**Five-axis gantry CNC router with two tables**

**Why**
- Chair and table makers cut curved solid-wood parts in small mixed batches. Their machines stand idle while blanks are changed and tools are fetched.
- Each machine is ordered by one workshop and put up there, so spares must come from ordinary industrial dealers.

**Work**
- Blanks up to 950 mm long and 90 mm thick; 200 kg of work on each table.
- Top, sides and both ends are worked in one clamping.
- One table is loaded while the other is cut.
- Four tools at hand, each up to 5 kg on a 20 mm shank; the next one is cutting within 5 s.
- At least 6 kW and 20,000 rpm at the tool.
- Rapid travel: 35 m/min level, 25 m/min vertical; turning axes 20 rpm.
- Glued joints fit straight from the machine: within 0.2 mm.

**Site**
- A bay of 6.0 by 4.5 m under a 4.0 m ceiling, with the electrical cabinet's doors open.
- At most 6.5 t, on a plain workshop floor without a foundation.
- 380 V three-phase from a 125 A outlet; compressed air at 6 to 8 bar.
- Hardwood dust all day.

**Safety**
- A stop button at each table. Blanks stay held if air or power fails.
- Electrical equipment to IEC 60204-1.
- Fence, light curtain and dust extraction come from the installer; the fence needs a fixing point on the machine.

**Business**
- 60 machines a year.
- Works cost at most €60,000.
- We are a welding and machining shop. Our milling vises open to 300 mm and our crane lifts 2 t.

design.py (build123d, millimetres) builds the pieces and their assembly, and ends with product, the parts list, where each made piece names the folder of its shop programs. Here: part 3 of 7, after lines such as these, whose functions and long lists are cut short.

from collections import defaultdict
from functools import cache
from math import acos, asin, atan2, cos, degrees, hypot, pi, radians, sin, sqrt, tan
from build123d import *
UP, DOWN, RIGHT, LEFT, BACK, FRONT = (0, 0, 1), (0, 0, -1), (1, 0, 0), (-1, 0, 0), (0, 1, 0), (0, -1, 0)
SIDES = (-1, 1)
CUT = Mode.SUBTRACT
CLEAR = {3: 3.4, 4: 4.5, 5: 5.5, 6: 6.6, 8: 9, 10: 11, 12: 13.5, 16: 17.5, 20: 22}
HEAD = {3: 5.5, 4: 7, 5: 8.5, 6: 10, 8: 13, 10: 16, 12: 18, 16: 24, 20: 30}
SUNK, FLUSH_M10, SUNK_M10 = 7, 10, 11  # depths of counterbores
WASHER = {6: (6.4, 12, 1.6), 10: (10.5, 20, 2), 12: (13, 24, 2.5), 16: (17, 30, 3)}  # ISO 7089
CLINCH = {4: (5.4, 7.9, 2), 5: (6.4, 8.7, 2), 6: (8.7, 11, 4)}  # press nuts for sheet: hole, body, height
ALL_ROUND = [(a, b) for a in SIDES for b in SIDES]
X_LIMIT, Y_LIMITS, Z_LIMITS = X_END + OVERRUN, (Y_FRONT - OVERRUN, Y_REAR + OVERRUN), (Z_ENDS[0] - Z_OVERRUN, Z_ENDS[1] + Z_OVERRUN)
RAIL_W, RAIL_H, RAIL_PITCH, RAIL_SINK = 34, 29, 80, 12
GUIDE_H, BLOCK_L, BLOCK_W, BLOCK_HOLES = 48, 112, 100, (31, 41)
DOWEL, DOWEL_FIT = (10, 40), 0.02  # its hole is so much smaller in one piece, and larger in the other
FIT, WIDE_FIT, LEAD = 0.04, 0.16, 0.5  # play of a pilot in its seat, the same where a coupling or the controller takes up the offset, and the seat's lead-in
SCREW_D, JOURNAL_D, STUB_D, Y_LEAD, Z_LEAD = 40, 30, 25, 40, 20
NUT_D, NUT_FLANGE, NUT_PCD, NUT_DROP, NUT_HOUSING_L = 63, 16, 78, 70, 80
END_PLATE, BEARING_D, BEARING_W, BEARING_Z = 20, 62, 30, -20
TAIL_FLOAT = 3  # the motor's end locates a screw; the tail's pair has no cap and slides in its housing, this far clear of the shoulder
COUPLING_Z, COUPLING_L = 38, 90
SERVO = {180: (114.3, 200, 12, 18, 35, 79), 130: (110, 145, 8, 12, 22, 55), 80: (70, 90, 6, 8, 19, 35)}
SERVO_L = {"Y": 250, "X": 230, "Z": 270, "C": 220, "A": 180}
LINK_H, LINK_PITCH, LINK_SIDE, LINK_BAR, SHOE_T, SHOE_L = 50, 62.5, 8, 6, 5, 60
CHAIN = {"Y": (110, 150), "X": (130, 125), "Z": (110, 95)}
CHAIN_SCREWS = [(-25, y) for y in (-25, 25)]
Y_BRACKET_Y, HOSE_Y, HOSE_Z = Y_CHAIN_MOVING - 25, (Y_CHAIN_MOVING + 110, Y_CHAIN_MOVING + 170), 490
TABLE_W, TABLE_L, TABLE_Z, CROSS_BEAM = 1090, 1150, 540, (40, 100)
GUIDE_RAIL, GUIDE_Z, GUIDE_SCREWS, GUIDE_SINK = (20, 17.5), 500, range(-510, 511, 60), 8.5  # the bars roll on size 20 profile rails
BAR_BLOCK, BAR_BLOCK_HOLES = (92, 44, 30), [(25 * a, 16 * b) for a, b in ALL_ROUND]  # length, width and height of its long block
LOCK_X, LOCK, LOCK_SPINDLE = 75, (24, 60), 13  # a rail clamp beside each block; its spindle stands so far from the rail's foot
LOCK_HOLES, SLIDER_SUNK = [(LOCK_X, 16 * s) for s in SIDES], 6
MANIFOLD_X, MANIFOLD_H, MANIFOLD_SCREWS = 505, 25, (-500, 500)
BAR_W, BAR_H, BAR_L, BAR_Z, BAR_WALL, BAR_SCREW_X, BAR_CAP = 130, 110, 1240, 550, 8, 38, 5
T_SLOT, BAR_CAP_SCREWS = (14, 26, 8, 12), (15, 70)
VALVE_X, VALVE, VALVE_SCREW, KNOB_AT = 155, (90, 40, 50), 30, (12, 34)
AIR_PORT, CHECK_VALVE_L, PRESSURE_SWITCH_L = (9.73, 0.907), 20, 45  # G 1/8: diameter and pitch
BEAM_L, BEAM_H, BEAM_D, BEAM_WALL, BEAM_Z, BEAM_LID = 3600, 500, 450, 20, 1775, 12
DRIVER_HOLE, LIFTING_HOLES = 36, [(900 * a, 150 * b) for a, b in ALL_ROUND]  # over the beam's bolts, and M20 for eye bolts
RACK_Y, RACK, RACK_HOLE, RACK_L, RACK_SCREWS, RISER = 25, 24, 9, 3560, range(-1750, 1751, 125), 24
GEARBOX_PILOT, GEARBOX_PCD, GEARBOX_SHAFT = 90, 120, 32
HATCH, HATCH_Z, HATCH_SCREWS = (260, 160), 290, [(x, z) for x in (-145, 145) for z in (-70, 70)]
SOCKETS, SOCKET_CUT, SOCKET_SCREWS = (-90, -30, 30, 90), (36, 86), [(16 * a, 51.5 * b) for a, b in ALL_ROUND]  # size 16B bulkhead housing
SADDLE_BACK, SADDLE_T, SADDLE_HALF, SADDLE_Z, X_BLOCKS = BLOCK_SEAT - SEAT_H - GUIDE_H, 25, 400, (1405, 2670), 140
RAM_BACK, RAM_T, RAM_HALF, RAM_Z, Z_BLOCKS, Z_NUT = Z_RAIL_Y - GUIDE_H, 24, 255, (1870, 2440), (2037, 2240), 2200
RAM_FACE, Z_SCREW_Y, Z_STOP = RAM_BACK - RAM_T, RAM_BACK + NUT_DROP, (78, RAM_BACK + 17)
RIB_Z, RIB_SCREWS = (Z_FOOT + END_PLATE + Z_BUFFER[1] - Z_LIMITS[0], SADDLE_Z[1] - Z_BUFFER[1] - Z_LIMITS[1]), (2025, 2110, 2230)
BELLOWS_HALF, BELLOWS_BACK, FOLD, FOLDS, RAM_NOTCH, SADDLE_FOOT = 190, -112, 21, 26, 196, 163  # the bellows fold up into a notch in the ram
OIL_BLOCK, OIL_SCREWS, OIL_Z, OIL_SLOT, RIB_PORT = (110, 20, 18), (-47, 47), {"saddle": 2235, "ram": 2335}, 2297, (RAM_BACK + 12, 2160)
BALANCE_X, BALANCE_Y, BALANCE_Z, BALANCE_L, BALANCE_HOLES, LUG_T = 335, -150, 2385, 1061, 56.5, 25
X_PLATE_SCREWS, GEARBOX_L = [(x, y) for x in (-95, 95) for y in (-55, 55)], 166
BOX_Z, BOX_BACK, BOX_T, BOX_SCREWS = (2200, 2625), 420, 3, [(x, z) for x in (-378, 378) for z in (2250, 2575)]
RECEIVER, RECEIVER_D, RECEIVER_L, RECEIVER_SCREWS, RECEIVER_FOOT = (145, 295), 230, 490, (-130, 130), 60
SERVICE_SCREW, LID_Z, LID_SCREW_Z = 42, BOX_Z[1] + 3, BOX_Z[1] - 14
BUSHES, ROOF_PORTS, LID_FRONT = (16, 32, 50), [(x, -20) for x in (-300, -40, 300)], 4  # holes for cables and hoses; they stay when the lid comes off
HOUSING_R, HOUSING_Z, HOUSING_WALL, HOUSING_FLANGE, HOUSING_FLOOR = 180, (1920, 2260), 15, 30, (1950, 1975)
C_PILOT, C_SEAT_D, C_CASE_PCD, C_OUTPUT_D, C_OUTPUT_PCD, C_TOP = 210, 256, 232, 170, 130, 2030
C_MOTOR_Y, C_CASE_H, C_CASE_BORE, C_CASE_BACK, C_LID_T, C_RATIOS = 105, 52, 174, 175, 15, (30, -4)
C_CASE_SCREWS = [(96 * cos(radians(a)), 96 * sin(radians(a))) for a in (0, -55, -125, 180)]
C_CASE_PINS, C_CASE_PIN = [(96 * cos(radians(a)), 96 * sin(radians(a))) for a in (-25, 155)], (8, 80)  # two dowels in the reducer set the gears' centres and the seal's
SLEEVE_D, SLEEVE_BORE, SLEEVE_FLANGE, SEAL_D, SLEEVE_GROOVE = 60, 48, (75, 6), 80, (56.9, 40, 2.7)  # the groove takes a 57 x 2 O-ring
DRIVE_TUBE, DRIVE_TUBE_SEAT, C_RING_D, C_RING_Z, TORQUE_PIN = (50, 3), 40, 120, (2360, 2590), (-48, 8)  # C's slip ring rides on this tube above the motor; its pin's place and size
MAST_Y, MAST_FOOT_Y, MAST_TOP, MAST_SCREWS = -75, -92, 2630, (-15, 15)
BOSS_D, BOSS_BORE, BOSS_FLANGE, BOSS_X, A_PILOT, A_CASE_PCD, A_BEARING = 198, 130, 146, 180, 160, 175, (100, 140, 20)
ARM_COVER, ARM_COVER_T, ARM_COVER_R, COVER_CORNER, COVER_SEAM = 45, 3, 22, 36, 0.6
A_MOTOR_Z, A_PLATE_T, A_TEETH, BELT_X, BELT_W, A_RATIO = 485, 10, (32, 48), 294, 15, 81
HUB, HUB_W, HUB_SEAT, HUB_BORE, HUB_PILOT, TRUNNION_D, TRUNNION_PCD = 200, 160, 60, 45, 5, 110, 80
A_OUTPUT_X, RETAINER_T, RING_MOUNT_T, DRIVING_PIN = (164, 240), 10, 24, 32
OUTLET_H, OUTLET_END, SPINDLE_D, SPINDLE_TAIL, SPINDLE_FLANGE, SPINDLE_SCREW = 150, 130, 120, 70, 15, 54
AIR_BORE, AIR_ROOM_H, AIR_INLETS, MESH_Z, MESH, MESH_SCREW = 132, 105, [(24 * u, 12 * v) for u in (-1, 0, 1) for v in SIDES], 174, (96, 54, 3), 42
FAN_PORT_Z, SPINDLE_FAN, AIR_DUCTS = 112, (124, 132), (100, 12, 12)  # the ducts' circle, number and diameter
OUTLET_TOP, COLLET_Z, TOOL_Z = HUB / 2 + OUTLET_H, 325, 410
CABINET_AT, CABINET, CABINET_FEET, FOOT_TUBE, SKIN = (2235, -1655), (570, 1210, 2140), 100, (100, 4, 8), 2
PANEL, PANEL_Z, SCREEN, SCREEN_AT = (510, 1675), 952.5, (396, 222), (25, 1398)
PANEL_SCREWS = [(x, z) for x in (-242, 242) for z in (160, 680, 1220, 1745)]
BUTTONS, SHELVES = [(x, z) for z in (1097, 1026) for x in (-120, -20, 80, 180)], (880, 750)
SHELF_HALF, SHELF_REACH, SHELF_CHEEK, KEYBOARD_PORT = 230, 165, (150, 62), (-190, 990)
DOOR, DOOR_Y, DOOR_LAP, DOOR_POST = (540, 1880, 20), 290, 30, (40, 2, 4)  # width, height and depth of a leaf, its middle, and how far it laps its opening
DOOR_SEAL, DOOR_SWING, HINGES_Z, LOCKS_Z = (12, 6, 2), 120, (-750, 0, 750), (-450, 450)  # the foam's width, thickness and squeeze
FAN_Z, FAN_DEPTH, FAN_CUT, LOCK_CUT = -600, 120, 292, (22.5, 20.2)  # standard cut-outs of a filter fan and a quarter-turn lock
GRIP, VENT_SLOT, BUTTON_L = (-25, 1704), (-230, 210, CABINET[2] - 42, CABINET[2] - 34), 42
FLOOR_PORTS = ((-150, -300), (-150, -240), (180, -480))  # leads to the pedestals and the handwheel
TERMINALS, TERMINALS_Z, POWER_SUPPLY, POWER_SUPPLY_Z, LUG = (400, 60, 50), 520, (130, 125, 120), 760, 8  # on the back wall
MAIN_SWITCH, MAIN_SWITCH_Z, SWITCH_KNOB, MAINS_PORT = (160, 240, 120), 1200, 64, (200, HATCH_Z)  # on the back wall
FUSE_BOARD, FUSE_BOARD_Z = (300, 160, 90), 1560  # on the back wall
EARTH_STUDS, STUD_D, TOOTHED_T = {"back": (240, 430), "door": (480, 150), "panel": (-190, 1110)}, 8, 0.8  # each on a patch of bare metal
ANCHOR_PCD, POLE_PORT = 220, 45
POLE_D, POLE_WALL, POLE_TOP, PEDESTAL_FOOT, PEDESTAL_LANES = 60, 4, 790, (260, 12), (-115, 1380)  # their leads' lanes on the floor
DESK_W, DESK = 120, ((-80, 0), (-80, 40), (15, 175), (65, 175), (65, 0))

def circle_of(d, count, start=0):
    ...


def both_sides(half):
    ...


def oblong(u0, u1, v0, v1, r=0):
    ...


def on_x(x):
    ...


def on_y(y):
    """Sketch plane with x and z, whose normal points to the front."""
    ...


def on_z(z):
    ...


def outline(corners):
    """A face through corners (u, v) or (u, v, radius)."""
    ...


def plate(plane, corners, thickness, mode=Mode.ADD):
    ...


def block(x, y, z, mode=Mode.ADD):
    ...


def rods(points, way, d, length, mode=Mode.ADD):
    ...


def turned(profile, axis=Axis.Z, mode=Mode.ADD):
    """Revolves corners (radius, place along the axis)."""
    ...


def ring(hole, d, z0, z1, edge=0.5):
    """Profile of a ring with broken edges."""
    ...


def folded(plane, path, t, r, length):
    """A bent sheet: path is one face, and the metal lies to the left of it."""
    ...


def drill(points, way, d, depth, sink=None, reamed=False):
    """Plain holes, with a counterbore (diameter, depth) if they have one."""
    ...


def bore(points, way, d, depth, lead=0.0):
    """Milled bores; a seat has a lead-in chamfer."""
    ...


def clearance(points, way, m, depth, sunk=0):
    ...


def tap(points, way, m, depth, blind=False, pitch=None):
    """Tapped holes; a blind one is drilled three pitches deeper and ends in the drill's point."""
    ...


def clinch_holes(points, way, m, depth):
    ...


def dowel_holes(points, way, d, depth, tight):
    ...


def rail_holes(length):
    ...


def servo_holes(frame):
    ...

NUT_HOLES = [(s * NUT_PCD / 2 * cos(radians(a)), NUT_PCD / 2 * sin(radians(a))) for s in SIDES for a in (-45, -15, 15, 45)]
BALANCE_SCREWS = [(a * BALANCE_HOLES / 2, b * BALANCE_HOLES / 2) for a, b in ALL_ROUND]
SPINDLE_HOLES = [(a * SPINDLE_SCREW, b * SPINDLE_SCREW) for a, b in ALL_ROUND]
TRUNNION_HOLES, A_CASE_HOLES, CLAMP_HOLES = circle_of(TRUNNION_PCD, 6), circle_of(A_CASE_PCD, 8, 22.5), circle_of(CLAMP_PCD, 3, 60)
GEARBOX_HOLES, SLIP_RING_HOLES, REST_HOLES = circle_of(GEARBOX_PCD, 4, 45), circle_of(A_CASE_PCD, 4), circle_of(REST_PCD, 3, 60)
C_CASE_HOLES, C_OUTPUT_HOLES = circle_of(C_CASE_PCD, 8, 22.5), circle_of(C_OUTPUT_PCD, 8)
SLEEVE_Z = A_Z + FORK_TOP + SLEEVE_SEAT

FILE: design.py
# Turret
def make_turret_hub():
    with BuildPart() as p:
        Box(HUB_W, HUB, HUB)
        for s, m in zip(SIDES, (8, 10)):
            bore([(s * HUB_W / 2, 0, 0)], (-s, 0, 0), HUB_SEAT, HUB_PILOT, LEAD)
            bore([(s * HUB_W / 2, 0, 0)], (-s, 0, 0), HUB_BORE, HUB_W / 2)
            tap([(s * HUB_W / 2, y, z) for y, z in TRUNNION_HOLES], (-s, 0, 0), m, 24, blind=True)
        for way in map(Vector, (UP, DOWN, FRONT, BACK)):
            bore([way * HUB / 2], tuple(-way), SPINDLE_D, HUB / 2 - SPINDLE_TAIL + 2, LEAD)
            bore([way * HUB / 2], tuple(-way), HUB_BORE + 5, HUB / 2 - 15)
            tap([way * HUB / 2 + Vector(u, v * way.Z, v * way.Y) for u, v in SPINDLE_HOLES], tuple(-way), 8, 17, blind=True)
    return p.part


OUTLET_SLOPE = (HUB_W - OUTLET_END) / 2 / OUTLET_H
MESH_FACE = Plane((OUTLET_SLOPE * (MESH_Z - HUB / 2) - HUB_W / 2, 0, MESH_Z), FRONT, (-1, 0, OUTLET_SLOPE))


def make_turret_outlet():
    # Hub and four outlets are pieces of their own, so that short cutters reach all faces
    inward = tuple(-MESH_FACE.z_dir)
    with BuildPart() as p:
        with BuildSketch(on_z(HUB / 2)):
            Rectangle(HUB_W, HUB)
        with BuildSketch(on_z(OUTLET_TOP)):
            Rectangle(OUTLET_END, OUTLET_END)
        loft(ruled=True)
        bore([(0, 0, OUTLET_TOP)], DOWN, SPINDLE_D, OUTLET_H - AIR_ROOM_H, LEAD)
        bore([(0, 0, HUB / 2)], UP, AIR_BORE, AIR_ROOM_H)
        drill([MESH_FACE.from_local_coords(at) for at in AIR_INLETS], inward, 20, 24)
        tap([MESH_FACE.from_local_coords((s * MESH_SCREW, 0)) for s in SIDES], inward, 4, 7, blind=True)
        clearance([(x, y, OUTLET_TOP) for x, y in SPINDLE_HOLES], DOWN, 8, OUTLET_H / 2)
        drill([(x, y, HUB / 2) for x, y in SPINDLE_HOLES], UP, CLEAR[8], OUTLET_H / 2, (11, OUTLET_H / 2 - 5))
    return p.part


# Cabinet, about the middle of its footprint. The controller in it is left out
CAB_X, CAB_Y, CAB_TOP = CABINET[0] / 2, CABINET[1] / 2, CABINET[2]
CAB_WALL = (CABINET_FEET + 4, CAB_TOP - SKIN)


def cabinet_side():
    """A side wall at +x, with both ends folded in."""
    folded(on_z(CAB_WALL[0]), [(CAB_X - 30, SKIN - CAB_Y), (CAB_X, SKIN - CAB_Y), (CAB_X, CAB_Y - SKIN), (CAB_X - 30, CAB_Y - SKIN)], SKIN, 2.5, CAB_WALL[1] - CAB_WALL[0])


def make_cabinet_side():
    with BuildPart() as p:
        cabinet_side()
        plate(on_x(CAB_X - SKIN), oblong(-GRIP[0] - 14, -GRIP[0] + 14, GRIP[1] - 60, GRIP[1] + 60, 3), SKIN, CUT)
    return p.part


# Two like leaves, one upside down: the rear one has the fan low, and the front one the outlet filter high. z is taken from their middle.
DOOR_Z, DOOR_RIM = sum(CAB_WALL) / 2, CAB_X + DOOR_SEAL[1] - DOOR_SEAL[2]
DOOR_FACE, DOOR_EDGES = DOOR_RIM + DOOR[2], (DOOR_Y - DOOR[0] / 2, DOOR_Y + DOOR[0] / 2)
HINGE_OFF, LOCK_Y = 12, DOOR_EDGES[0] + DOOR_LAP + 30
HINGE_PIN = (10, 30)  # its diameter, and how far it is driven into the frame's half once the finished door is hung
HINGE_AT = (DOOR_FACE, DOOR_EDGES[1] + HINGE_OFF)


def door_outline(inset, r):
    return oblong(DOOR_EDGES[0] + inset, DOOR_EDGES[1] - inset, inset - DOOR[1] / 2, DOOR[1] / 2 - inset, r)


def make_cabinet_door_frame():
    with BuildPart() as p:
        cabinet_side()
        for s in SIDES:
            plate(on_x(CAB_X - SKIN), [(s * y, DOOR_Z + z, r) for y, z, r in door_outline(DOOR_LAP, 10)], SKIN, CUT)
    return p.part


def make_door_post():
    w, wall, r = DOOR_POST
    with BuildPart() as p:
        with BuildSketch(on_z(CAB_WALL[0])):
            RectangleRounded(w, w, r)
            RectangleRounded(w - 2 * wall, w - 2 * wall, r - wall, mode=CUT)
        extrude(amount=CAB_WALL[1] - CAB_WALL[0] - 2)
    return p.part


def make_cabinet_door():
    """A shallow pan, whose corners are welded shut."""
    (y0, y1), half, bend = DOOR_EDGES, DOOR[1] / 2, SKIN + 2.5
    with BuildPart() as p:
        folded(on_z(bend - half), [(DOOR_RIM, y0), (DOOR_FACE, y0), (DOOR_FACE, y1), (DOOR_RIM, y1)], SKIN, 2.5, 2 * (half - bend))
        folded(on_y(y1 - bend), [(DOOR_RIM, -half), (DOOR_FACE, -half), (DOOR_FACE, half), (DOOR_RIM, half)], SKIN, 2.5, y1 - y0 - 2 * bend)
        with BuildSketch(on_x(DOOR_FACE)):
            with Locations(*[(LOCK_Y, z) for z in LOCKS_Z]):
                Circle(LOCK_CUT[0] / 2)
            with Locations((LOCK_Y, 0)):
                Rectangle(LOCK_CUT[1], DOOR[1], mode=Mode.INTERSECT)
            with Locations((DOOR_Y, FAN_Z)):
                RectangleRounded(FAN_CUT, FAN_CUT, 2)
        extrude(amount=-SKIN, mode=CUT)
        drill([(DOOR_FACE, *EARTH_STUDS["door"])], LEFT, STUD_D, SKIN)
    return p.part


def make_cabinet_front():
    with BuildPart() as p:
        plate(on_y(SKIN - CAB_Y), oblong(-CAB_X, CAB_X, *CAB_WALL), SKIN)
        plate(on_y(SKIN - CAB_Y), oblong(28 - PANEL[0] / 2, PANEL[0] / 2 - 28, 960, PANEL_Z + PANEL[1] / 2 - 80, 8), SKIN, CUT)
        plate(on_y(SKIN - CAB_Y), oblong(*VENT_SLOT, 3.5), SKIN, CUT)
        clinch_holes([(x, -CAB_Y, z) for x, z in PANEL_SCREWS], BACK, 4, SKIN)
    return p.part


WALL_SCREWS = [(s * (unit[0] / 2 + LUG), z) for unit, z in ((TERMINALS, TERMINALS_Z), (POWER_SUPPLY, POWER_SUPPLY_Z), (MAIN_SWITCH, MAIN_SWITCH_Z), (FUSE_BOARD, FUSE_BOARD_Z)) for s in SIDES]
SOCKET_NUTS = [(x + u, HATCH_Z + z) for x in SOCKETS for u, z in SOCKET_SCREWS]


def make_cabinet_back():
    with BuildPart() as p:
        plate(on_y(CAB_Y), oblong(-CAB_X, CAB_X, *CAB_WALL), SKIN)
        for x in SOCKETS:
            plate(on_y(CAB_Y), oblong(x - SOCKET_CUT[0] / 2, x + SOCKET_CUT[0] / 2, HATCH_Z - SOCKET_CUT[1] / 2, HATCH_Z + SOCKET_CUT[1] / 2, 2), SKIN, CUT)
        for places, d in ((WALL_SCREWS, CLEAR[4]), ([(0, MAIN_SWITCH_Z)], SWITCH_KNOB + 1), ([MAINS_PORT], 50.4)):
            rods([(x, CAB_Y, z) for x, z in places], FRONT, d, SKIN, CUT)
        clinch_holes([(x, CAB_Y, z) for x, z in SOCKET_NUTS], FRONT, 4, SKIN)
        drill([(x, CAB_Y, z) for x, z in [EARTH_STUDS["back"]]], FRONT, STUD_D, SKIN)
    return p.part


def make_cabinet_roof():
    with BuildPart() as p:
        plate(on_z(CAB_WALL[1]), oblong(-CAB_X, CAB_X, -CAB_Y, CAB_Y, 2), SKIN)
    return p.part


def make_cabinet_floor():
    with BuildPart() as p:
        plate(on_z(CABINET_FEET), oblong(-CAB_X, CAB_X, -CAB_Y, CAB_Y, 2), 4)
        tap([(x, y, CABINET_FEET) for x, y in FLOOR_PORTS], UP, 16, 4, pitch=1.5)  # cable glands
    return p.part


def make_cabinet_foot():
    w, wall, r = FOOT_TUBE
    with BuildPart() as p:
        with BuildSketch():
            RectangleRounded(w, w, r)
            RectangleRounded(w - 2 * wall, w - 2 * wall, r - wall, mode=CUT)
        extrude(amount=CABINET_FEET)
    return p.part


SCREEN_SCREWS, SCREEN_LAMP = [(SCREEN_AT[0] - 15 + a * 50, SCREEN_AT[1] + b * 170) for a, b in ALL_ROUND], (SCREEN_AT[0], SCREEN_AT[1] - SCREEN[1] / 2 - 13)


def make_operator_panel():
    with BuildPart() as p:
        plate(on_y(-CAB_Y), oblong(-PANEL[0] / 2, PANEL[0] / 2, PANEL_Z - PANEL[1] / 2, PANEL_Z + PANEL[1] / 2, 4), SKIN)
        plate(on_y(-CAB_Y), oblong(SCREEN_AT[0] - SCREEN[0] / 2, SCREEN_AT[0] + SCREEN[0] / 2, SCREEN_AT[1] - SCREEN[1] / 2, SCREEN_AT[1] + SCREEN[1] / 2, 2), SKIN, CUT)
        rods([(x, -CAB_Y, z) for x, z in BUTTONS], FRONT, 22.3, SKIN, CUT)  # IEC 60947-5-1 hole
        rods([(x, -CAB_Y, z) for x, z in PANEL_SCREWS + SCREEN_SCREWS], FRONT, CLEAR[4], SKIN, CUT)
        rods([(KEYBOARD_PORT[0], -CAB_Y, KEYBOARD_PORT[1])], FRONT, BUSHES[0], SKIN, CUT)
        rods([(SCREEN_LAMP[0], -CAB_Y, SCREEN_LAMP[1])], FRONT, 9, SKIN, CUT)
        drill([(x, -CAB_Y, z) for x, z in [EARTH_STUDS["panel"]]], FRONT, STUD_D, SKIN)
    return p.part


def make_keyboard_shelf():
    with BuildPart() as p:
        folded(on_x(-SHELF_HALF), [(-SHELF_REACH, 16), (-SHELF_REACH, 0), (0, 0)], SKIN, 2.5, 2 * SHELF_HALF)
    return p.part


def make_shelf_bracket():
    reach, h = SHELF_CHEEK
    with BuildPart() as p:
        folded(on_z(0), both_sides([(SHELF_HALF, -reach), (SHELF_HALF, 0)]), SKIN, 2.5, h)
        plate(on_x(-SHELF_HALF), [(-20, h), (-reach, 6), (-reach, h)], 2 * SHELF_HALF, CUT)
    return p.part


def make_pedestal_foot():
    with BuildPart() as p:
        Cylinder(PEDESTAL_FOOT[0] / 2, PEDESTAL_FOOT[1], align=(Align.CENTER, Align.CENTER, Align.MIN))
        drill([(x, y, 0) for x, y in circle_of(ANCHOR_PCD, 3, 30)], UP, CLEAR[10], PEDESTAL_FOOT[1])  # for the installer's floor anchors
    return p.part


def make_pedestal_pole():
    with BuildPart() as p:
        turned(oblong(POLE_D / 2 - POLE_WALL, POLE_D / 2, PEDESTAL_FOOT[1], POLE_TOP))
        tap([(0, POLE_D / 2, POLE_PORT)], FRONT, 16, POLE_WALL + 2, pitch=1.5)  # cable gland
    return p.part


def make_pedestal_head():
    with BuildPart() as p:
        folded(on_x(-DESK_W / 2), [DESK[0], DESK[4], DESK[3]], SKIN, 2.5, DESK_W)
        rods([(0, 0, 0)], UP, POLE_D - 2 * POLE_WALL, SKIN, CUT)
    return p.part


def make_pedestal_side():
    with BuildPart() as p:
        plate(on_x(-SKIN / 2), [DESK[0], *[(*c, 2.5) for c in DESK[1:3]], DESK[3], (*DESK[4], 4.5)], SKIN)
    return p.part


DESK_SLOPE = degrees(atan2(DESK[2][1] - DESK[1][1], DESK[2][0] - DESK[1][0]))
DESK_FACE = Pos(0, *DESK[1]) * Rot(DESK_SLOPE, 0, 0) * Pos(0, 0, SKIN)
DESK_BUTTONS, DESK_SCREWS, CLEAT = ((0, 118), (-26, 55), (26, 55)), (-35, 35), (100, 6, 25)
DESK_CLEATS = [Pos(0, DESK[0][0], SKIN), Pos(0, DESK[3][0] - SKIN, DESK[3][1]) * Rot(-90, 0, 0) * Rot(0, 180, 0)]


def make_pedestal_face():
    with BuildPart() as p:
        folded(on_x(-DESK_W / 2 - SKIN), DESK[:4], SKIN, 2.5, DESK_W + 2 * SKIN)
        rods([(DESK_FACE * Pos(x, y)).position for x, y in DESK_BUTTONS], -Plane(DESK_FACE).z_dir, 22.3, SKIN, CUT)
        for cleat in DESK_CLEATS:
            rods([(cleat * Pos(x, 0, CLEAT[2] / 2)).position for x in DESK_SCREWS], -Plane(cleat).y_dir, CLEAR[4], SKIN, CUT)
    return p.part


def make_pedestal_cleat():
    with BuildPart() as p:
        Box(*CLEAT, align=(Align.CENTER, Align.MIN, Align.MIN))
        tap([(x, 0, CLEAT[2] / 2) for x in DESK_SCREWS], BACK, 4, CLEAT[1])
    return p.part


# Bought parts and units, drawn simply to their sizes
@cache
def make_screw(kind):
    standard, size = kind.split(" M")
    m, length = map(int, size.split("x"))
    r, h = (HEAD[m] / 2, m) if standard == "ISO4762" else ({4: 3.8, 5: 4.75, 6: 5.25, 8: 7}[m], 0.55 * m)
    crown = [(r, h)] if standard == "ISO4762" else [(r, 0.2 * h), (0.85 * r, 0.55 * h), (0.42 * r, h)]
    with BuildPart() as p:
        turned([(0, -length), (m / 2, -length), (m / 2, 0), (r, 0), *crown, (0, h)])
        with BuildSketch(on_z(h)):
            RegularPolygon((0.8 if standard == "ISO4762" else 0.62) * m / 2, 6, major_radius=False)
        extrude(amount=-0.55 * h, mode=CUT)
    return p.part


def make_nut(m, flats, height):
    with BuildPart() as p:
        with BuildSketch():
            RegularPolygon(flats / 2, 6, major_radius=False)
            Circle(m / 2, mode=CUT)
        extrude(amount=height)
    return p.part


def make_round(*profile):
    with BuildPart() as p:
        turned(profile)
    return p.part


def make_pin(d, length):
    return make_round(*ring(0, d, 0, length, d / 10))


def make_washer(m):
    hole, d, t = WASHER[m]
    return make_round(*oblong(hole / 2, d / 2, 0, t))


def make_clinch_nut(m):
    shank, d, h = CLINCH[m]
    return make_round((m / 2, -0.9), (shank / 2, -0.9), (shank / 2, 0), (d / 2, 0), (d / 2, h), (m / 2, h))


def make_gland():
    """M16 x 1.5"""
    with BuildPart() as p:
        with BuildSketch():
            RegularPolygon(9.5, 6, major_radius=False)
        extrude(amount=3.5)
        turned([(0, -8), (8, -8), (8, 0), (7.6, 0), (7.6, 5.5), (10.6, 5.5), (10.6, 19), (7.6, 25), (0, 25)])
        rods([(0, 0, -8)], UP, 8, 33, CUT)
    return p.part


def make_filter_vent():
    with BuildPart() as p:
        turned([(13, -12), (16, -12), (16, 0), (20, 0), (20, 8, 3), (0, 8), (0, 5), (13, 5)])
        rods([(x, y, 5) for x, y in [(0, 0), *circle_of(17, 6)]], UP, 7, 3, CUT)  # its filter mat is left out
    return p.part


def make_oil_block():
    w, h, t = OIL_BLOCK
    with BuildPart() as p:
        block((-w / 2, w / 2), (-h / 2, h / 2), (0, t))
        clearance([(x, 0, t) for x in OIL_SCREWS], DOWN, 5, t)
    return p.part


def make_o_ring(inside, cord):
    with BuildPart() as p:
        Torus((inside + cord) / 2, cord / 2)
    return p.part


def make_levelling_foot(height):
    with BuildPart() as p:
        turned([(0, 0), (55, 0), (55, 8), (20, 26), (12, 26), (12, height), (0, height)])
    return p.part

def rail_section(play=0.0, width=RAIL_W, height=RAIL_H):
    w, k = width / 2 + play, height / RAIL_H
    return both_sides([(w, -play), (w, 8 * k), (w - 4 * k, 12 * k), (w - 4 * k, 18 * k), (w, 22 * k), (w, height + play)])


def make_rail(length):
    with BuildPart() as p:
        plate(on_x(-length / 2), rail_section(), length)
        drill([(x, 0, RAIL_H) for x in rail_holes(length)], DOWN, CLEAR[8], RAIL_H, (14, RAIL_SINK))
    return p.part


def make_guide_block():
    with BuildPart() as p:
        plate(on_x(-40), both_sides([(35, 7.5), (35, GUIDE_H - 18), (BLOCK_W / 2, GUIDE_H - 18), (BLOCK_W / 2, GUIDE_H)]), 80)
        block((-BLOCK_L / 2, BLOCK_L / 2), (-34, 34), (7.5, GUIDE_H - 2))  # ball returns and double wipers
        plate(on_x(-BLOCK_L / 2), rail_section(0.04), BLOCK_L, CUT)
        tap([(a * BLOCK_HOLES[0], b * BLOCK_HOLES[1], GUIDE_H) for a in SIDES for b in SIDES], DOWN, 10, 18)
    return p.part


def make_bar_guide():
    with BuildPart() as p:
        plate(on_x(-TABLE_W / 2), rail_section(0, *GUIDE_RAIL), TABLE_W)
        drill([(x, 0, GUIDE_RAIL[1]) for x in GUIDE_SCREWS], DOWN, 6, GUIDE_RAIL[1], (9.5, GUIDE_SINK))
    return p.part


def rail_rider(middle, length, width, holes):
    """A block or clamp on a bar's guide."""
    with BuildPart() as p:
        block((middle - length / 2, middle + length / 2), (-width / 2, width / 2), (4.6, BAR_BLOCK[2]))
        plate(on_x(middle - length / 2), rail_section(0.02, *GUIDE_RAIL), length, CUT)
        tap([(x, y, BAR_BLOCK[2]) for x, y in holes], DOWN, 5, 8, blind=True)
    return p.part


def make_bar_block():
    return rail_rider(0, *BAR_BLOCK[:2], BAR_BLOCK_HOLES)


def make_rail_clamp():
    """Its spindle pinches the rail against the lower jaw."""
    with BuildPart() as p:
        add(rail_rider(LOCK_X, *LOCK, LOCK_HOLES))
        tap([(LOCK_X, LOCK[1] / 2, LOCK_SPINDLE)], FRONT, 8, LOCK[1] / 2 - 5)
    return p.part


def make_ball_screw(span):
    """Its motor end toward +z."""
    shoulder, thread, stub, tail = BEARING_Z, COUPLING_Z - 5, COUPLING_Z + 35, -span - TAIL_FLOAT
    with BuildPart() as p:
        turned([(0, tail - thread), (JOURNAL_D / 2, tail - thread), (JOURNAL_D / 2, tail - shoulder), (SCREW_D / 2, tail - shoulder), (SCREW_D / 2, shoulder), (JOURNAL_D / 2, shoulder),
                (JOURNAL_D / 2, thread), (STUB_D / 2, thread), (STUB_D / 2, stub), (0, stub)])
    return p.part


def make_ball_nut():
    with BuildPart() as p:
        turned([(SCREW_D / 2 + 0.04, -110), (NUT_D / 2, -110), (NUT_D / 2, 0), (46.5, 0), (46.5, NUT_FLANGE), (SCREW_D / 2 + 0.04, NUT_FLANGE)])
        for s in SIDES:
            block((-50, 50), (s * 35, s * 50), (0, NUT_FLANGE), CUT)
        clearance([(x, y, NUT_FLANGE) for x, y in NUT_HOLES], DOWN, 8, NUT_FLANGE)
    return p.part


def make_bearing_ring(inside, d, width, outer):
    """A ring of a ball bearing; the inner one carries the balls as a bead."""
    a, b, mid = inside / 2, d / 2, (inside + d) / 4
    play = 0.03 * outer
    track = [(mid - 2 + play, 0), (mid - 2 + play, 0.2 * width - play), (mid + 3 + play, 0.2 * width - play), (mid + 3 + play, 0.8 * width + play), (mid - 2 + play, 0.8 * width + play), (mid - 2 + play, width)]
    if outer:
        track = [(mid + 1, 0), (mid + 1, track[1][1]), *track[2:4], (mid + 1, track[4][1]), (mid + 1, width)]
    with BuildPart() as p:
        turned([*track, (b if outer else a, width), (b if outer else a, 0)])
    return p.part


def make_coupling(frame):
    with BuildPart() as p:
        turned([(STUB_D / 2, 0), (34, 0), (34, 36), (28, 36), (28, 54), (34, 54), (34, COUPLING_L), (SERVO[frame][4] / 2, COUPLING_L), (SERVO[frame][4] / 2, 42), (STUB_D / 2, 42)])
    return p.part


def make_servo(axis, frame):
    """The case: its flange face on z = 0, the shaft toward +z, the socket toward +y."""
    pilot, _, m, flange, shaft, _ = SERVO[frame]
    length, half = SERVO_L[axis], frame / 2
    corner = 0.5 * frame - SERVO[frame][1] / 2 / sqrt(2) + HEAD[m] / 2 + 2
    with BuildPart() as p:
        plate(on_z(-flange), oblong(-half, half, -half, half, 0.05 * frame), flange)
        quarter = [(half, half - corner), (half - corner + 4, half - corner, 3), (half - corner, half - corner + 4, 3), (half - corner, half)]
        plate(on_z(40 - length), [(*tuple(Vector(*c[:2]).rotate(Axis.Z, 90 * k))[:2], *c[2:]) for k in range(4) for c in quarter], length - 40 - flange)
        rods([(0, 0, -length)], UP, 0.75 * frame, 40)  # encoder cap
        rods([(0, 0, 0)], UP, pilot, 3 if frame < 100 else 5)
        rods([(0, half, 65 - length)], BACK, 26, 22)  # one socket for power, brake and encoder
        turned([(0, 60 - length), (0.25 * frame + 0.04, 60 - length), (0.25 * frame + 0.04, -29.96), (shaft / 2 + 0.04, -29.96), (shaft / 2 + 0.04, 5), (0, 5)], mode=CUT)
        clearance([(x, y, 0) for x, y in servo_holes(frame)], DOWN, m, flange)
    return p.part


def make_rotor(axis, frame):
    shaft, out = SERVO[frame][4:]
    with BuildPart() as p:
        turned([(0, 60.04 - SERVO_L[axis]), (0.25 * frame, 60.04 - SERVO_L[axis]), (0.25 * frame, -30), (shaft / 2, -30), (shaft / 2, out - 1), (shaft / 2 - 1, out), (0, out)])
    return p.part


def make_buffer(d, length, m):
    with BuildPart() as p:
        turned([(0, -1.5 * m), (m / 2, -1.5 * m), (m / 2, 0), (d / 2, 0), (d / 2, length, 0.15 * d), (0, length)])
    return p.part


def make_rack():
    with BuildPart() as p:
        block((-RACK_L / 2, RACK_L / 2), (0, RACK - 2.1), (0, RACK))  # two lengths end to end, drawn as one, to its pitch line and without teeth
        clearance([(x, RACK_HOLE, RACK) for x in RACK_SCREWS], DOWN, 6, RACK, SUNK)
    return p.part


def make_gearbox_case():
    with BuildPart() as p:
        turned([(0, -4), (GEARBOX_PILOT / 2, -4), (GEARBOX_PILOT / 2, 0), (57.5, 0), (57.5, GEARBOX_L - 50), (0, GEARBOX_L - 50)])
        plate(on_z(0), oblong(-57.5, 57.5, -57.5, 57.5, 8), 28)
        plate(on_z(GEARBOX_L - 50), oblong(-65, 65, -65, 65, 6), 50)
        turned([(0, -4), (GEARBOX_SHAFT / 2 + 0.04, -4), (GEARBOX_SHAFT / 2 + 0.04, 9.96), (40.04, 9.96), (40.04, 75.04), (30.04, 75.04), (30.04, 140.04), (20.04, 140.04), (20.04, GEARBOX_L - 6), (55.02, GEARBOX_L - 6), (55.02, GEARBOX_L), (0, GEARBOX_L)], mode=CUT)
        tap([(x, y, 0) for x, y in GEARBOX_HOLES], UP, 10, 18, blind=True)
        tap([(x, y, GEARBOX_L) for x, y in servo_holes(130)], DOWN, 8, 22, blind=True)
    return p.part


def make_c_reducer_case():
    low = HOUSING_FLOOR[0] - 25
    with BuildPart() as p:
        r = C_OUTPUT_D / 2 + 0.04
        turned([(r, low), (C_SEAT_D / 2, low), (C_SEAT_D / 2, HOUSING_FLOOR[0]), (C_PILOT / 2, HOUSING_FLOOR[0]), (C_PILOT / 2, C_TOP), (r, C_TOP), (r, 1990.04), (r + 5, 1990.04), (r + 5, 1949.96), (r, 1949.96)])
        tap([(x, y, HOUSING_FLOOR[0]) for x, y in C_CASE_HOLES], DOWN, 10, 25)
        tap([(x, y, C_TOP) for x, y in C_CASE_SCREWS], DOWN, 6, 16, blind=True)
        dowel_holes([(x, y, C_TOP) for x, y in C_CASE_PINS], DOWN, C_CASE_PIN[0], C_CASE_PIN[1] - C_CASE_H - C_LID_T, True)
    return p.part


def make_c_reducer_output():
    low, r = SLEEVE_Z + SLEEVE_FLANGE[1], C_OUTPUT_D / 2
    with BuildPart() as p:
        turned([(SLEEVE_D / 2 + 0.05, low), (r, low), (r, 1950), (r + 5, 1950), (r + 5, 1990), (r, 1990), (r, C_TOP), (45.04, C_TOP), (45.04, 2010.04), (50.04, 2010.04), (50.04, 1989.96), (SLEEVE_D / 2 + 0.05, 1989.96)])
        tap([(x, y, low) for x, y in C_OUTPUT_HOLES], UP, 10, 24, blind=True)
    return p.part


def make_a_reducer_case():
    with BuildPart() as p:
        turned([(64.04, BOSS_X - 12), (A_PILOT / 2, BOSS_X - 12), (A_PILOT / 2, BOSS_X), (95, BOSS_X), (95, BOSS_X + 20), (A_PILOT / 2 - 1, BOSS_X + 20), (A_PILOT / 2 - 1, A_OUTPUT_X[1]), (64.04, A_OUTPUT_X[1]),
                (64.04, 220.04), (70.04, 220.04), (70.04, 184.96), (64.04, 184.96)])
        clearance([(x, y, BOSS_X + 20) for x, y in A_CASE_HOLES], DOWN, 8, 20)
    return p.part


def make_a_reducer_output():
    low, top = A_OUTPUT_X
    with BuildPart() as p:
        turned([(0, low + 5), (30, low + 5), (30, low), (64, low), (64, 185), (70, 185), (70, 220), (64, 220), (64, top), (15.04, top), (15.04, 225.04), (24.04, 225.04), (24.04, 179.96), (0, 179.96)])
        clearance([(x, y, top) for x, y in TRUNNION_HOLES], DOWN, 10, top - low)
    return p.part


def pulley_r(teeth):
    return teeth * 5 / (2 * pi) - 0.57  # HTD 5M


def make_pulley(teeth, flanged):
    r = pulley_r(teeth)
    with BuildPart() as p:
        turned(oblong(9.5, r, -10, 10))
        rods([(x, y, -10) for x, y in circle_of(2 * r - 1.2, teeth)], UP, 3.1, 20, CUT)
        for s in SIDES * flanged:
            turned(oblong(9.5, r + 3, s * 8.5, s * 10))
    return p.part


def make_belt():
    small, large = (pulley_r(n) for n in A_TEETH)
    lean = asin((large - small) / A_MOTOR_Z)
    with BuildPart() as p:
        for t, mode in ((1.8, Mode.ADD), (0, CUT)):
            a, b = [((r + t) * cos(lean), z + (r + t) * sin(lean)) for r, z in ((large, 0), (small, A_MOTOR_Z))]
            with BuildSketch(on_x(BELT_X - BELT_W / 2)):
                with BuildLine():
                    ThreePointArc(a, (0, -large - t), (-a[0], a[1]))
                    Line((-a[0], a[1]), (-b[0], b[1]))
                    ThreePointArc((-b[0], b[1]), (0, A_MOTOR_Z + small + t), b)
                    Line(b, a)
                make_face()
            extrude(amount=BELT_W, dir=RIGHT, mode=mode)
    return p.part


SLIP_RING_X = BOSS_X + RING_MOUNT_T


def make_slip_ring_stator():
    x = SLIP_RING_X
    with BuildPart() as p:
        turned([(25.04, x), (95, x), (95, x + 6), (60, x + 6), (60, x + 100), (0, x + 100), (0, x + 92.04), (40.04, x + 92.04), (40.04, x + 9.96), (25.04, x + 9.96)])
        clearance([(u, v, x + 6) for u, v in SLIP_RING_HOLES], DOWN, 6, 6)
    return p.part


def make_slip_ring_rotor():
    x, low = SLIP_RING_X, BOSS_X - 1 + RETAINER_T
    with BuildPart() as p:
        turned([(0, low + 1), (25, low + 1), (25, x + 10), (40, x + 10), (40, x + 92), (0, x + 92)])
        block((-8, 8), (20, 40), (low + 1, low + 9))
        block((-3.05, 3.05), (28.9, 40), (low + 1, low + 9), CUT)  # takes the driving pin
    return p.part


def make_c_slip_ring_stator():
    low, top = C_RING_Z
    with BuildPart() as p:
        turned([(30.04, low + 2), (C_RING_D / 2, low + 2), (C_RING_D / 2, top), (0, top), (0, top - 9.96), (40.04, top - 9.96), (40.04, low + 11.96), (30.04, low + 11.96)])
        rods([(0, TORQUE_PIN[0], top)], UP, TORQUE_PIN[1], MAST_TOP + 10 - top)
    return p.part


def make_c_slip_ring_rotor():
    (low, top), r = C_RING_Z, DRIVE_TUBE[0] / 2
    with BuildPart() as p:
        turned([(0, low), (r, low), (r, low - 25), (35, low - 25), (35, low), (30, low), (30, low + 12), (40, low + 12), (40, top - 10), (0, top - 10)])
    return p.part


def spindle_core(play):
    """The shaft's profile up to its nose: tail journal and rotor."""
    top = SPINDLE_FAN[1]
    return [(0, 78 - play), (15 + play, 78 - play), (15 + play, top + 8 - play), (32 + play, top + 8 - play), (32 + play, 235 + play), (20 + play, 235 + play)]


def make_spindle_case():
    r, top, (circle, ducts, duct_d) = SPINDLE_D / 2 - 0.02, OUTLET_TOP + SPINDLE_FLANGE, AIR_DUCTS
    with BuildPart() as p:
        turned([(0, SPINDLE_TAIL - 14), (12, SPINDLE_TAIL - 14), (12, SPINDLE_TAIL), (r - 1, SPINDLE_TAIL), (r, SPINDLE_TAIL + 1), (r, top), (38, top), (35, top + 22), (0, top + 22)])
        plate(on_z(OUTLET_TOP), oblong(-OUTLET_END / 2, OUTLET_END / 2, -OUTLET_END / 2, OUTLET_END / 2, 5), SPINDLE_FLANGE)
        turned([*spindle_core(0.04), (20.04, top + 22), (0, top + 22)], mode=CUT)
        turned(oblong(0, r - 3, HUB / 2, SPINDLE_FAN[1] + 4), mode=CUT)  # the fan's room
        for x, y in circle_of(2, 8):
            rods([(0, 0, FAN_PORT_Z)], (x, y, 0), 20, r + 1, CUT)
        rods([(x, y, top) for x, y in circle_of(circle, ducts, 15)], DOWN, duct_d, top - SPINDLE_FAN[1], CUT)
        clearance([(x, y, top) for x, y in SPINDLE_HOLES], DOWN, 8, SPINDLE_FLANGE)
    return p.part


def make_spindle_shaft():
    """With its fan, and its ER32 collet and nut for shanks of 20."""
    with BuildPart() as p:
        turned([*spindle_core(0), (20, COLLET_Z - 23), (25, COLLET_Z - 23), (25, COLLET_Z - 4), (20, COLLET_Z), (10, COLLET_Z), (10, COLLET_Z - 42), (0, COLLET_Z - 42)])
        for angle in range(0, 360, 40):
            add(Rot(0, 0, angle) * Pos(34, 0, sum(SPINDLE_FAN) / 2) * Rot(25, 0, 0) * Box(40, 14, 2, mode=Mode.PRIVATE))
    return p.part


def make_air_mesh():
    w, h, t = MESH
    with BuildPart() as p:
        plate(on_z(0), oblong(-w / 2, w / 2, -h / 2, h / 2, 4), t)
        with BuildSketch():
            with GridLocations(0, 6, 1, 8):
                Rectangle(70, 5)  # the mesh behind these bars is left out
        extrude(amount=t, mode=CUT)
        clearance([(s * MESH_SCREW, 0, t) for s in SIDES], DOWN, 4, t)
    return p.part


def make_disc_cutter():
    with BuildPart() as p:
        turned([(0, COLLET_Z - 42), (10, COLLET_Z - 42), (10, TOOL_Z - 28), (22, TOOL_Z - 22), (22, TOOL_Z - 16), (80, TOOL_Z - 16), (80, TOOL_Z), (0, TOOL_Z)])
        for k in range(6):
            plate(Plane(Rot(0, 0, 60 * k) * Pos(0, 0, TOOL_Z - 16)), [(66, -4, 3), (82, 0), (80, 20)], 16, CUT)
    return p.part


def make_router_bit():
    with BuildPart() as p:
        rods([(0, 0, COLLET_Z - 42)], UP, 20, 105)
        for s in SIDES:
            block((s * 3, s * 12), (0, s * 12), (COLLET_Z + 18, COLLET_Z + 63), CUT)
    return p.part


def make_balance_barrel():
    with BuildPart() as p:
        for z in (0, BALANCE_L - 38):
            plate(on_z(z), oblong(-37.5, 37.5, -37.5, 37.5, 6), 38)
        plate(on_z(38), oblong(-36, 36, -36, 36, 12), BALANCE_L - 76)
        rods([(0, 0, 0)], DOWN, 45, 20)
        turned([(0, -20), (10.04, -20), (10.04, 40), (31.54, 40), (31.54, BALANCE_L - 41), (0, BALANCE_L - 41)], mode=CUT)
        tap([(x, y, 0) for x, y in BALANCE_SCREWS], UP, 8, 18, blind=True)  # ISO 15552, 63 bore
        tap([(37.5, 0, BALANCE_L - 20)], LEFT, 16.66, 12, pitch=1.337)  # G 3/8
    return p.part


BALANCE_PISTON = BALANCE_Z + (BALANCE_L - sum(Z_LIMITS)) / 2


def make_balance_rod():
    low = RAM_Z[0] + 70
    with BuildPart() as p:
        turned([(0, low - 22), (8, low - 22), (8, low), (10, low), (10, BALANCE_PISTON - 20), (31.5, BALANCE_PISTON - 20), (31.5, BALANCE_PISTON + 20), (0, BALANCE_PISTON + 20)])
    return p.part


def make_floating_joint():
    with BuildPart() as p:
        turned([(0, 0), (22, 0), (22, 45), (14, 45), (14, 70), (0, 70)])
        tap([(0, 0, 0)], UP, 16, 24)
        tap([(0, 0, 70)], DOWN, 16, 26, pitch=1.5)
    return p.part


def make_chain(axis, lower, upper, bolted):
    """A cable chain about the centre of its bend, with runs toward +x. The run on the side "bolted" is screwed down; the other ends in a shoe."""
    width, r = CHAIN[axis]
    length = lower + pi * r + upper - LINK_H

    def pin(s):
        s -= lower - LINK_H / 2
        return Vector(-s, -r) if s < 0 else Vector(-r * sin(s / r), -r * cos(s / r)) if s < pi * r else Vector(s - pi * r, r)

    count = round(length / LINK_PITCH)
    pins = [pin(length * k / count) for k in range(count + 1)]
    links = [Pos((a + b) / 2) * Rot(0, 0, degrees(atan2((b - a).Y, (b - a).X))) for a, b in zip(pins, pins[1:])]
    end, half, waist = (lower, upper)[bolted > 0], LINK_H / 2, LINK_H / 2 - 6
    edges = []
    for s in SIDES:  # each side plate is full height at the cross bars, and notched where two links overlap
        edge = [tuple((link * Pos(u, s * v)).position)[:2] for link in links for u, v in ((-24, waist), (-14, half), (14, half), (24, waist))]
        edges.append([(lower, -r - s * half), *edge[2:-2], (upper, r + s * half)])
    side = Face(outline(edges[0] + edges[1][::-1]).outer_wire(), [Wire.make_circle(7, Plane(q)) for q in pins])
    bars = [link * Pos(0, s * (half - LINK_BAR / 2)) * outline(oblong(-14, 14, -LINK_BAR / 2, LINK_BAR / 2)) for link in links[1:-1] for s in SIDES]
    bars.append(outline(oblong(end - 50, end, bolted * (r + half - LINK_BAR), bolted * (r + half))))
    with BuildPart() as p:
        add([Solid.extrude(on_y(width / 2 - LINK_SIDE) * bar, (0, 2 * LINK_SIDE - width, 0)) for bar in bars] + [Solid.extrude(on_y(y) * side, (0, -LINK_SIDE, 0)) for y in (width / 2, LINK_SIDE - width / 2)], clean=False)
        rods([(end + x, y, bolted * (r + LINK_H / 2)) for x, y in CHAIN_SCREWS], (0, 0, -bolted), CLEAR[6], LINK_BAR, CUT)
    return p.part


def make_chain_shoe(axis):
    """The chain's other end bracket, lying on z = 0."""
    half = CHAIN[axis][0] / 2 + 1
    with BuildPart() as p:
        plate(on_x(-SHOE_L), both_sides([(half + 3, 0), (half + 3, 45), (half, 45), (half, SHOE_T)]), SHOE_L)
        drill([(x, y, SHOE_T) for x, y in CHAIN_SCREWS], DOWN, CLEAR[6], SHOE_T, (11, 3.5))
    return p.part


def make_bellows():
    """Folded round the front and both sides of the rails."""
    low, top = SADDLE_Z[0], RIB_Z[0]

    def pleat(z, inset, wide):
        x, y = BELLOWS_HALF - inset, RAM_FACE + 2 + inset
        return on_z(z) * outline(both_sides([(x, y), (x, BELLOWS_BACK), (x - wide, BELLOWS_BACK), (x - wide, y + wide)]))

    with BuildPart() as p:
        loft([pleat(low + 3 + (top - low - 6) * k / 2 / FOLDS, (FOLD - 2) * (k % 2), 2) for k in range(2 * FOLDS + 1)], ruled=True)
        for z in (low, top - 3):
            extrude(pleat(z, 0, FOLD), amount=3, dir=UP)  # end frames
    return p.part


def make_t_nut():
    mouth, wide, lip, deep = T_SLOT
    with BuildPart() as p:
        plate(on_y(11), both_sides([(wide / 2 - 1.5, 2 - lip - deep), (wide / 2 - 1.5, -lip), (mouth / 2 - 0.3, -lip), (mouth / 2 - 0.3, -2)]), 22)
        tap([(0, 0, -2)], DOWN, 8, lip + deep - 4)
    return p.part


def make_hand_valve():
    w, d, h = VALVE
    with BuildPart() as p:
        plate(on_z(0), oblong(-w / 2, w / 2, -d / 2, d / 2, 3), h)
        tap([(0, 0, h)], DOWN, AIR_PORT[0], 9, blind=True, pitch=AIR_PORT[1])
        clearance([(s * VALVE_SCREW, 0, h) for s in SIDES], DOWN, 5, h)
        tap([(KNOB_AT[0], -d / 2, KNOB_AT[1])], BACK, 8, 14, blind=True)  # the spool's end, for the knob
    return p.part


def make_manifold():
    with BuildPart() as p:
        block((-12.5, 12.5), (MANIFOLD_SCREWS[0] - 15, MANIFOLD_SCREWS[1] + 15), (0, MANIFOLD_H))
        clearance([(0, y, MANIFOLD_H) for y in MANIFOLD_SCREWS], DOWN, 5, MANIFOLD_H)
        tap([(0, HOSE_Y[0], 0)], UP, AIR_PORT[0], 9, blind=True, pitch=AIR_PORT[1])  # for the supply hose on a table's outer side, and the pressure switch on its inner
    return p.part


def make_air_part(d, length):
    """A check valve or a pressure switch, which is screwed into a port."""
    return make_round((0, -7), (AIR_PORT[0] / 2, -7), (AIR_PORT[0] / 2, 0), (d / 2, 0), (d / 2, length, 1), (0, length))


def make_lock_screw():
    """The rail clamp's spindle and lever, with its tip on z = 0."""
    hub, lever = (LOCK[1] - GUIDE_RAIL[0]) / 2 + 4, BAR_Z - GUIDE_Z - GUIDE_RAIL[0] / 2 + 4
    with BuildPart() as p:
        turned([(0, 0), (4, 0), (4, hub), (7, hub), (7, lever + 10, 2), (0, lever + 10)])
        plate(on_z(lever), oblong(0, 48, -5, 5, 4), 7)
    return p.part


def make_socket():
    with BuildPart() as p:
        plate(on_z(0), oblong(-22, 22, -59, 59, 4), 4)
        plate(on_z(4), oblong(-21, 21, -45, 45, 5), 60)  # with its plug and hood
        plate(on_z(-22), oblong(-17, 17, -42, 42, 3), 22)
        clearance([(x, y, 4) for x, y in SOCKET_SCREWS], DOWN, 4, 4)
    return p.part


def make_regulator():
    with BuildPart() as p:
        block((-50, 50), (-15, 15), (0, 3))
        block((-28, 28), (-28, 28), (3, 60))
        rods([(0, 28, 32)], BACK, 44, 45)
        rods([(0, 0, 60)], UP, 50, 18)  # gauge
        clearance([(s * SERVICE_SCREW, 0, 3) for s in SIDES], DOWN, 5, 3)
    return p.part


def make_lubricator():
    with BuildPart() as p:
        block((-50, 50), (-15, 15), (0, 3))
        plate(on_z(3), oblong(-34, 34, -70, 45, 10), 70)
        rods([(0, 45, 40)], BACK, 30, 10)
        clearance([(s * SERVICE_SCREW, 0, 3) for s in SIDES], DOWN, 5, 3)
    return p.part


def make_receiver():
    r, end, axis = RECEIVER_D / 2, RECEIVER_L / 2, Axis((0, 0, RECEIVER_D / 2 + 5), RIGHT)
    with BuildPart() as p:
        turned([(0, -end), (r, -end, 70), (r, end, 70), (0, end)], axis)
        for x in RECEIVER_SCREWS:
            block((x - 12, x + 12), (-RECEIVER_FOOT - 15, RECEIVER_FOOT + 15), (0, 50))
        turned([(0, 3 - end), (r - 3, 3 - end, 67), (r - 3, end - 3, 67), (0, end - 3)], axis, CUT)
        tap([(x, s * RECEIVER_FOOT, 0) for x in RECEIVER_SCREWS for s in SIDES], UP, 6, 11, blind=True)
    return p.part


def make_bush(hole, wall=BOX_T):
    """A grommet, whose bead springs out behind the wall."""
    r = hole / 2
    return make_round((r - 2.5, -wall - 3), (r - 0.5, -wall - 3), (r + 0.8, -wall), (r, -wall), (r, 0), (r + 3, 0), (r + 3, 2), (r - 2.5, 2))


def make_hole_plug():
    r = DRIVER_HOLE / 2
    return make_round((r - 2.5, -BEAM_WALL - 3), (r - 0.5, -BEAM_WALL - 3), (r + 0.5, -BEAM_WALL), (r, -BEAM_WALL), (r, 0), (r + 2.5, 0), (r + 2.5, 2), (0, 2), (0, 0), (r - 2.5, 0))


def make_grease_nipple():
    with BuildPart() as p:
        with BuildSketch():
            RegularPolygon(3.5, 6, major_radius=False)
        extrude(amount=3)
        turned([(0, -5.5), (3, -5.5), (3, 3), (2.2, 5), (3.25, 8), (2.2, 10.5), (0, 10.5)])
    return p.part


def make_door_seal():
    w, t, _ = DOOR_SEAL
    with BuildPart() as p:
        plate(on_x(CAB_X), door_outline((SKIN - w) / 2, 8), t)
        plate(on_x(CAB_X), door_outline((SKIN + w) / 2, 2), t, CUT)
    return p.part


def sector(r0, r1, start, end):
    """Corners of a lug between two radii and two angles."""
    return [(r * cos(radians(a)), r * sin(radians(a))) for r, a in ((r0, start), (r1, start), (r1, end), (r0, end))]


def make_frame_hinge():
    """The half that holds the pin, about its axis."""
    with BuildPart() as p:
        turned(oblong(0, 8, -50, 0))
        block((CAB_X - DOOR_FACE, 0), (-6, 0), (-50, -2))
        rods([(0, 0, 0)], DOWN, HINGE_PIN[0] - DOWEL_FIT, HINGE_PIN[1], CUT)
    return p.part


def make_hinge_pin():
    r, seat = HINGE_PIN[0] / 2, HINGE_PIN[1]
    return make_round((0, -seat), (r - LEAD, -seat), (r, LEAD - seat), (r, 50.1), (7, 50.1), (7, 53), (0, 53))


def make_leaf_hinge():
    """The half that turns; its lug meets the other's foot when the door is open."""
    with BuildPart() as p:
        turned(oblong(5.04, 8, 0, 50))
        plate(on_z(0), [(-15, -HINGE_OFF), (-5, -HINGE_OFF), (-1, -6), (-6, -2)], 50)
        for inner, low, high in ((7, 0, 10), (8.5, -14, 0)):
            plate(on_z(low), sector(inner, 11.5, 150 - DOOR_SWING, 180 - DOOR_SWING), high - low)
    return p.part


CAM_Z = CAB_X - SKIN - DOOR_FACE  # a lock stands on z = 0, and its cam bears on the frame's inside
CAM_RAMP = (34, 4.5)  # where the cam's tip is bent back, and how far, so that it draws the door onto its seal


def make_door_lock():
    with BuildPart() as p:
        turned([(6.04, -18), (11, -18), (11, 0), (14, 0), (14, 4), (6.04, 4)])
        for s in SIDES:
            block((s * (LOCK_CUT[1] / 2 - 0.1), s * 12), (-12, 12), (-18, 0), CUT)
        plate(on_z(1), [(0, 0), *[(10 * cos(radians(a)), 10 * sin(radians(a))) for a in range(0, 121, 30)]], 3, CUT)  # the handle's lug has a quarter turn here
    return p.part


def make_lock_handle():
    with BuildPart() as p:
        turned([(0, CAM_Z), (6, CAM_Z), (6, 4), (12, 4), (12, 10), (0, 10)])
        plate(on_z(10), oblong(-24, 24, -4, 4, 3), 20)
        plate(on_z(1.5), sector(5, 9, 0, 30), 2.5)
        block((-4, 4), (-4, 4), (CAM_Z - 2.8, CAM_Z))
        tap([(0, 0, CAM_Z - 2.8)], UP, 6, 11, blind=True)
    return p.part


def make_lock_cam():
    with BuildPart() as p:
        folded(on_y(10), [(10, CAM_Z), (-CAM_RAMP[0], CAM_Z), (-48, CAM_Z - CAM_RAMP[1])], 3, 3, 20)
        plate(on_z(CAM_Z - 10), oblong(-45, 9, -9, 9, 5), 11, Mode.INTERSECT)
        block((-4.05, 4.05), (-4.05, 4.05), (CAM_Z - 3, CAM_Z), CUT)
    return p.part


def make_door_filter(fan):
    """A louvred filter that snaps into the door, with a fan behind it or without; its mat is left out"""
    half = FAN_CUT / 2
    with BuildPart() as p:
        plate(on_z(0), oblong(-half - 15, half + 15, -half - 15, half + 15, 6), 6)
        plate(on_z(-30), oblong(-half, half, -half, half, 2), 30)
        plate(on_y(40), both_sides([(half, -SKIN - 5), (half + 0.5, -SKIN)]), 80)  # barbs
        plate(on_z(-30), oblong(1.5 - half, half - 1.5, 1.5 - half, half - 1.5, 2), 33, CUT)
        with BuildSketch():
            with GridLocations(0, 14, 1, 20):
                Rectangle(FAN_CUT - 16, 8)
        extrude(amount=6, mode=CUT)
        if fan:
            plate(on_z(-33), oblong(-half, half, -half, half, 2), 3)
            rods([(0, 0, -33)], DOWN, 260, fan - 33)
            rods([(0, 0, -30)], DOWN, 254, fan - 30, CUT)
            rods([(0, 0, -40)], DOWN, 90, fan - 40)  # its motor; blades and guard are left out
            block((-128, 128), (-4, 4), (-fan, 6 - fan))
    return p.part


def make_vent_mat():
    x0, x1, z0, z1 = VENT_SLOT
    with BuildPart() as p:
        block((x0 - 12, x1 + 12), (SKIN - CAB_Y, SKIN - CAB_Y + 10), (z0 - 12, z1 + 12))
    return p.part


def make_wall_unit(w, h, d, knob=0):
    with BuildPart() as p:
        block((-w / 2 - 2 * LUG, w / 2 + 2 * LUG), (-15, 15), (0, 6))
        plate(on_z(0), oblong(-w / 2, w / 2, -h / 2, h / 2, 2), d)
        tap([(s * (w / 2 + LUG), 0, 0) for s in SIDES], UP, 4, 6)
        if knob:
            rods([(0, 0, 0)], DOWN, knob, 8)
            block((-7, 7), (6 - knob / 2, knob / 2 - 6), (-30, -8))
    return p.part


def make_screen():
    with BuildPart() as p:
        block((SCREEN_AT[0] - SCREEN[0] / 2 + 2, SCREEN_AT[0] + SCREEN[0] / 2 - 2), (-SKIN, 0), (SCREEN_AT[1] - SCREEN[1] / 2 + 2, SCREEN_AT[1] + SCREEN[1] / 2 - 2))
        block((SCREEN_AT[0] - SCREEN[0] / 2 - 8, SCREEN_AT[0] + SCREEN[0] / 2), (0, 40), (SCREEN_AT[1] - SCREEN[1] / 2 - 24, SCREEN_AT[1] + SCREEN[1] / 2 + 24))
        (x0, z0), (x1, z1) = SCREEN_SCREWS[0], SCREEN_SCREWS[-1]
        block((x0 - 12, x1 + 12), (0, 16), (z0 - 12, z1 + 12))  # its mounting strap
        rods([(SCREEN_LAMP[0], 0, SCREEN_LAMP[1])], FRONT, 7, SKIN + 1)
        tap([(x, 0, z) for x, z in SCREEN_SCREWS], BACK, 4, 10, blind=True)
    return p.part


def make_grip():
    with BuildPart() as p:
        plate(on_z(0), oblong(-19, 19, -67, 67, 4), 2)
        plate(on_z(-14), oblong(-14, 14, -60, 60, 3), 14)
        plate(on_y(20), both_sides([(14, -SKIN - 5), (14.5, -SKIN)]), 40)  # barbs
        plate(on_z(-12), oblong(-12.5, 12.5, -58.5, 58.5, 2), 14, CUT)
    return p.part


def make_keyboard():
    with BuildPart() as p:
        plate(on_x(-200), [(-150, 0), (-15, 0), (-15, 28), (-150, 12)], 400)
    return p.part


def make_handwheel():
    with BuildPart() as p:
        plate(on_z(0), oblong(-40, 40, -80, 80, 12), 36)
        rods([(0, -30, 36)], UP, 60, 14)
        rods([(s * 20, 45, 36) for s in SIDES], UP, 18, 12)
    return p.part


def make_cover_post():
    height = ARM_COVER - ARM_COVER_T
    with BuildPart() as p:
        with BuildSketch():
            RegularPolygon(5, 6, major_radius=False)
        extrude(amount=height)
        rods([(0, 0, 0)], DOWN, 5, 10)
        tap([(0, 0, height)], DOWN, 5, 10, blind=True)
    return p.part


# Putting it together: each copy is placed on a stage of the assembly, which notes its body, its joins and its step.
COPIES, PLACED, BODIES, JOINS, THREADS, STANDARD, STAGES = defaultdict(list), {}, defaultdict(list), [], {}, {}, []
HERE = [Location()]


class Stage:
    """A stage of the assembly, with its own coordinates. One with a "way" is built on a bench and brought in from there."""

    def __init__(self, name, place=Location(), body="frame", way=None, travel=0, inside=None, **facts):
        self.name, self.place, self.body, self.way, self.travel, self.steps = name, place, body, way, travel, []
        self.copies, self.inside = defaultdict(list), inside
        self.__dict__.update(facts)
        STAGES.append(self)

    def at(self, *point):
        return [round(v, 3) for v in (self.place * Pos(*point)).position]

    def toward(self, way):
        return [round(v, 6) for v in (self.place * Pos(*way)).position - self.place.position]

    def then(self, name, place=Location(), **more):
        facts = {k: v for k, v in vars(self).items() if k not in ("name", "place", "way", "travel", "steps", "copies", "inside")}
        return Stage(f"{self.name} {name}", self.place * place, **{**facts, **more})

    def pause(self, name, place=Location(), **more):
        """A group that is built aside and comes in as the next step of this stage."""
        return self.then(name, place, inside=self, **more)

    def order(self):
        steps = [s for step in self.steps for s in (step.order() if isinstance(step, Stage) else [step])]
        return [{"group": self.name, "steps": steps}, {"put": ["@" + self.name], "from": self.toward(self.way), "travel": self.travel}] if self.way else steps
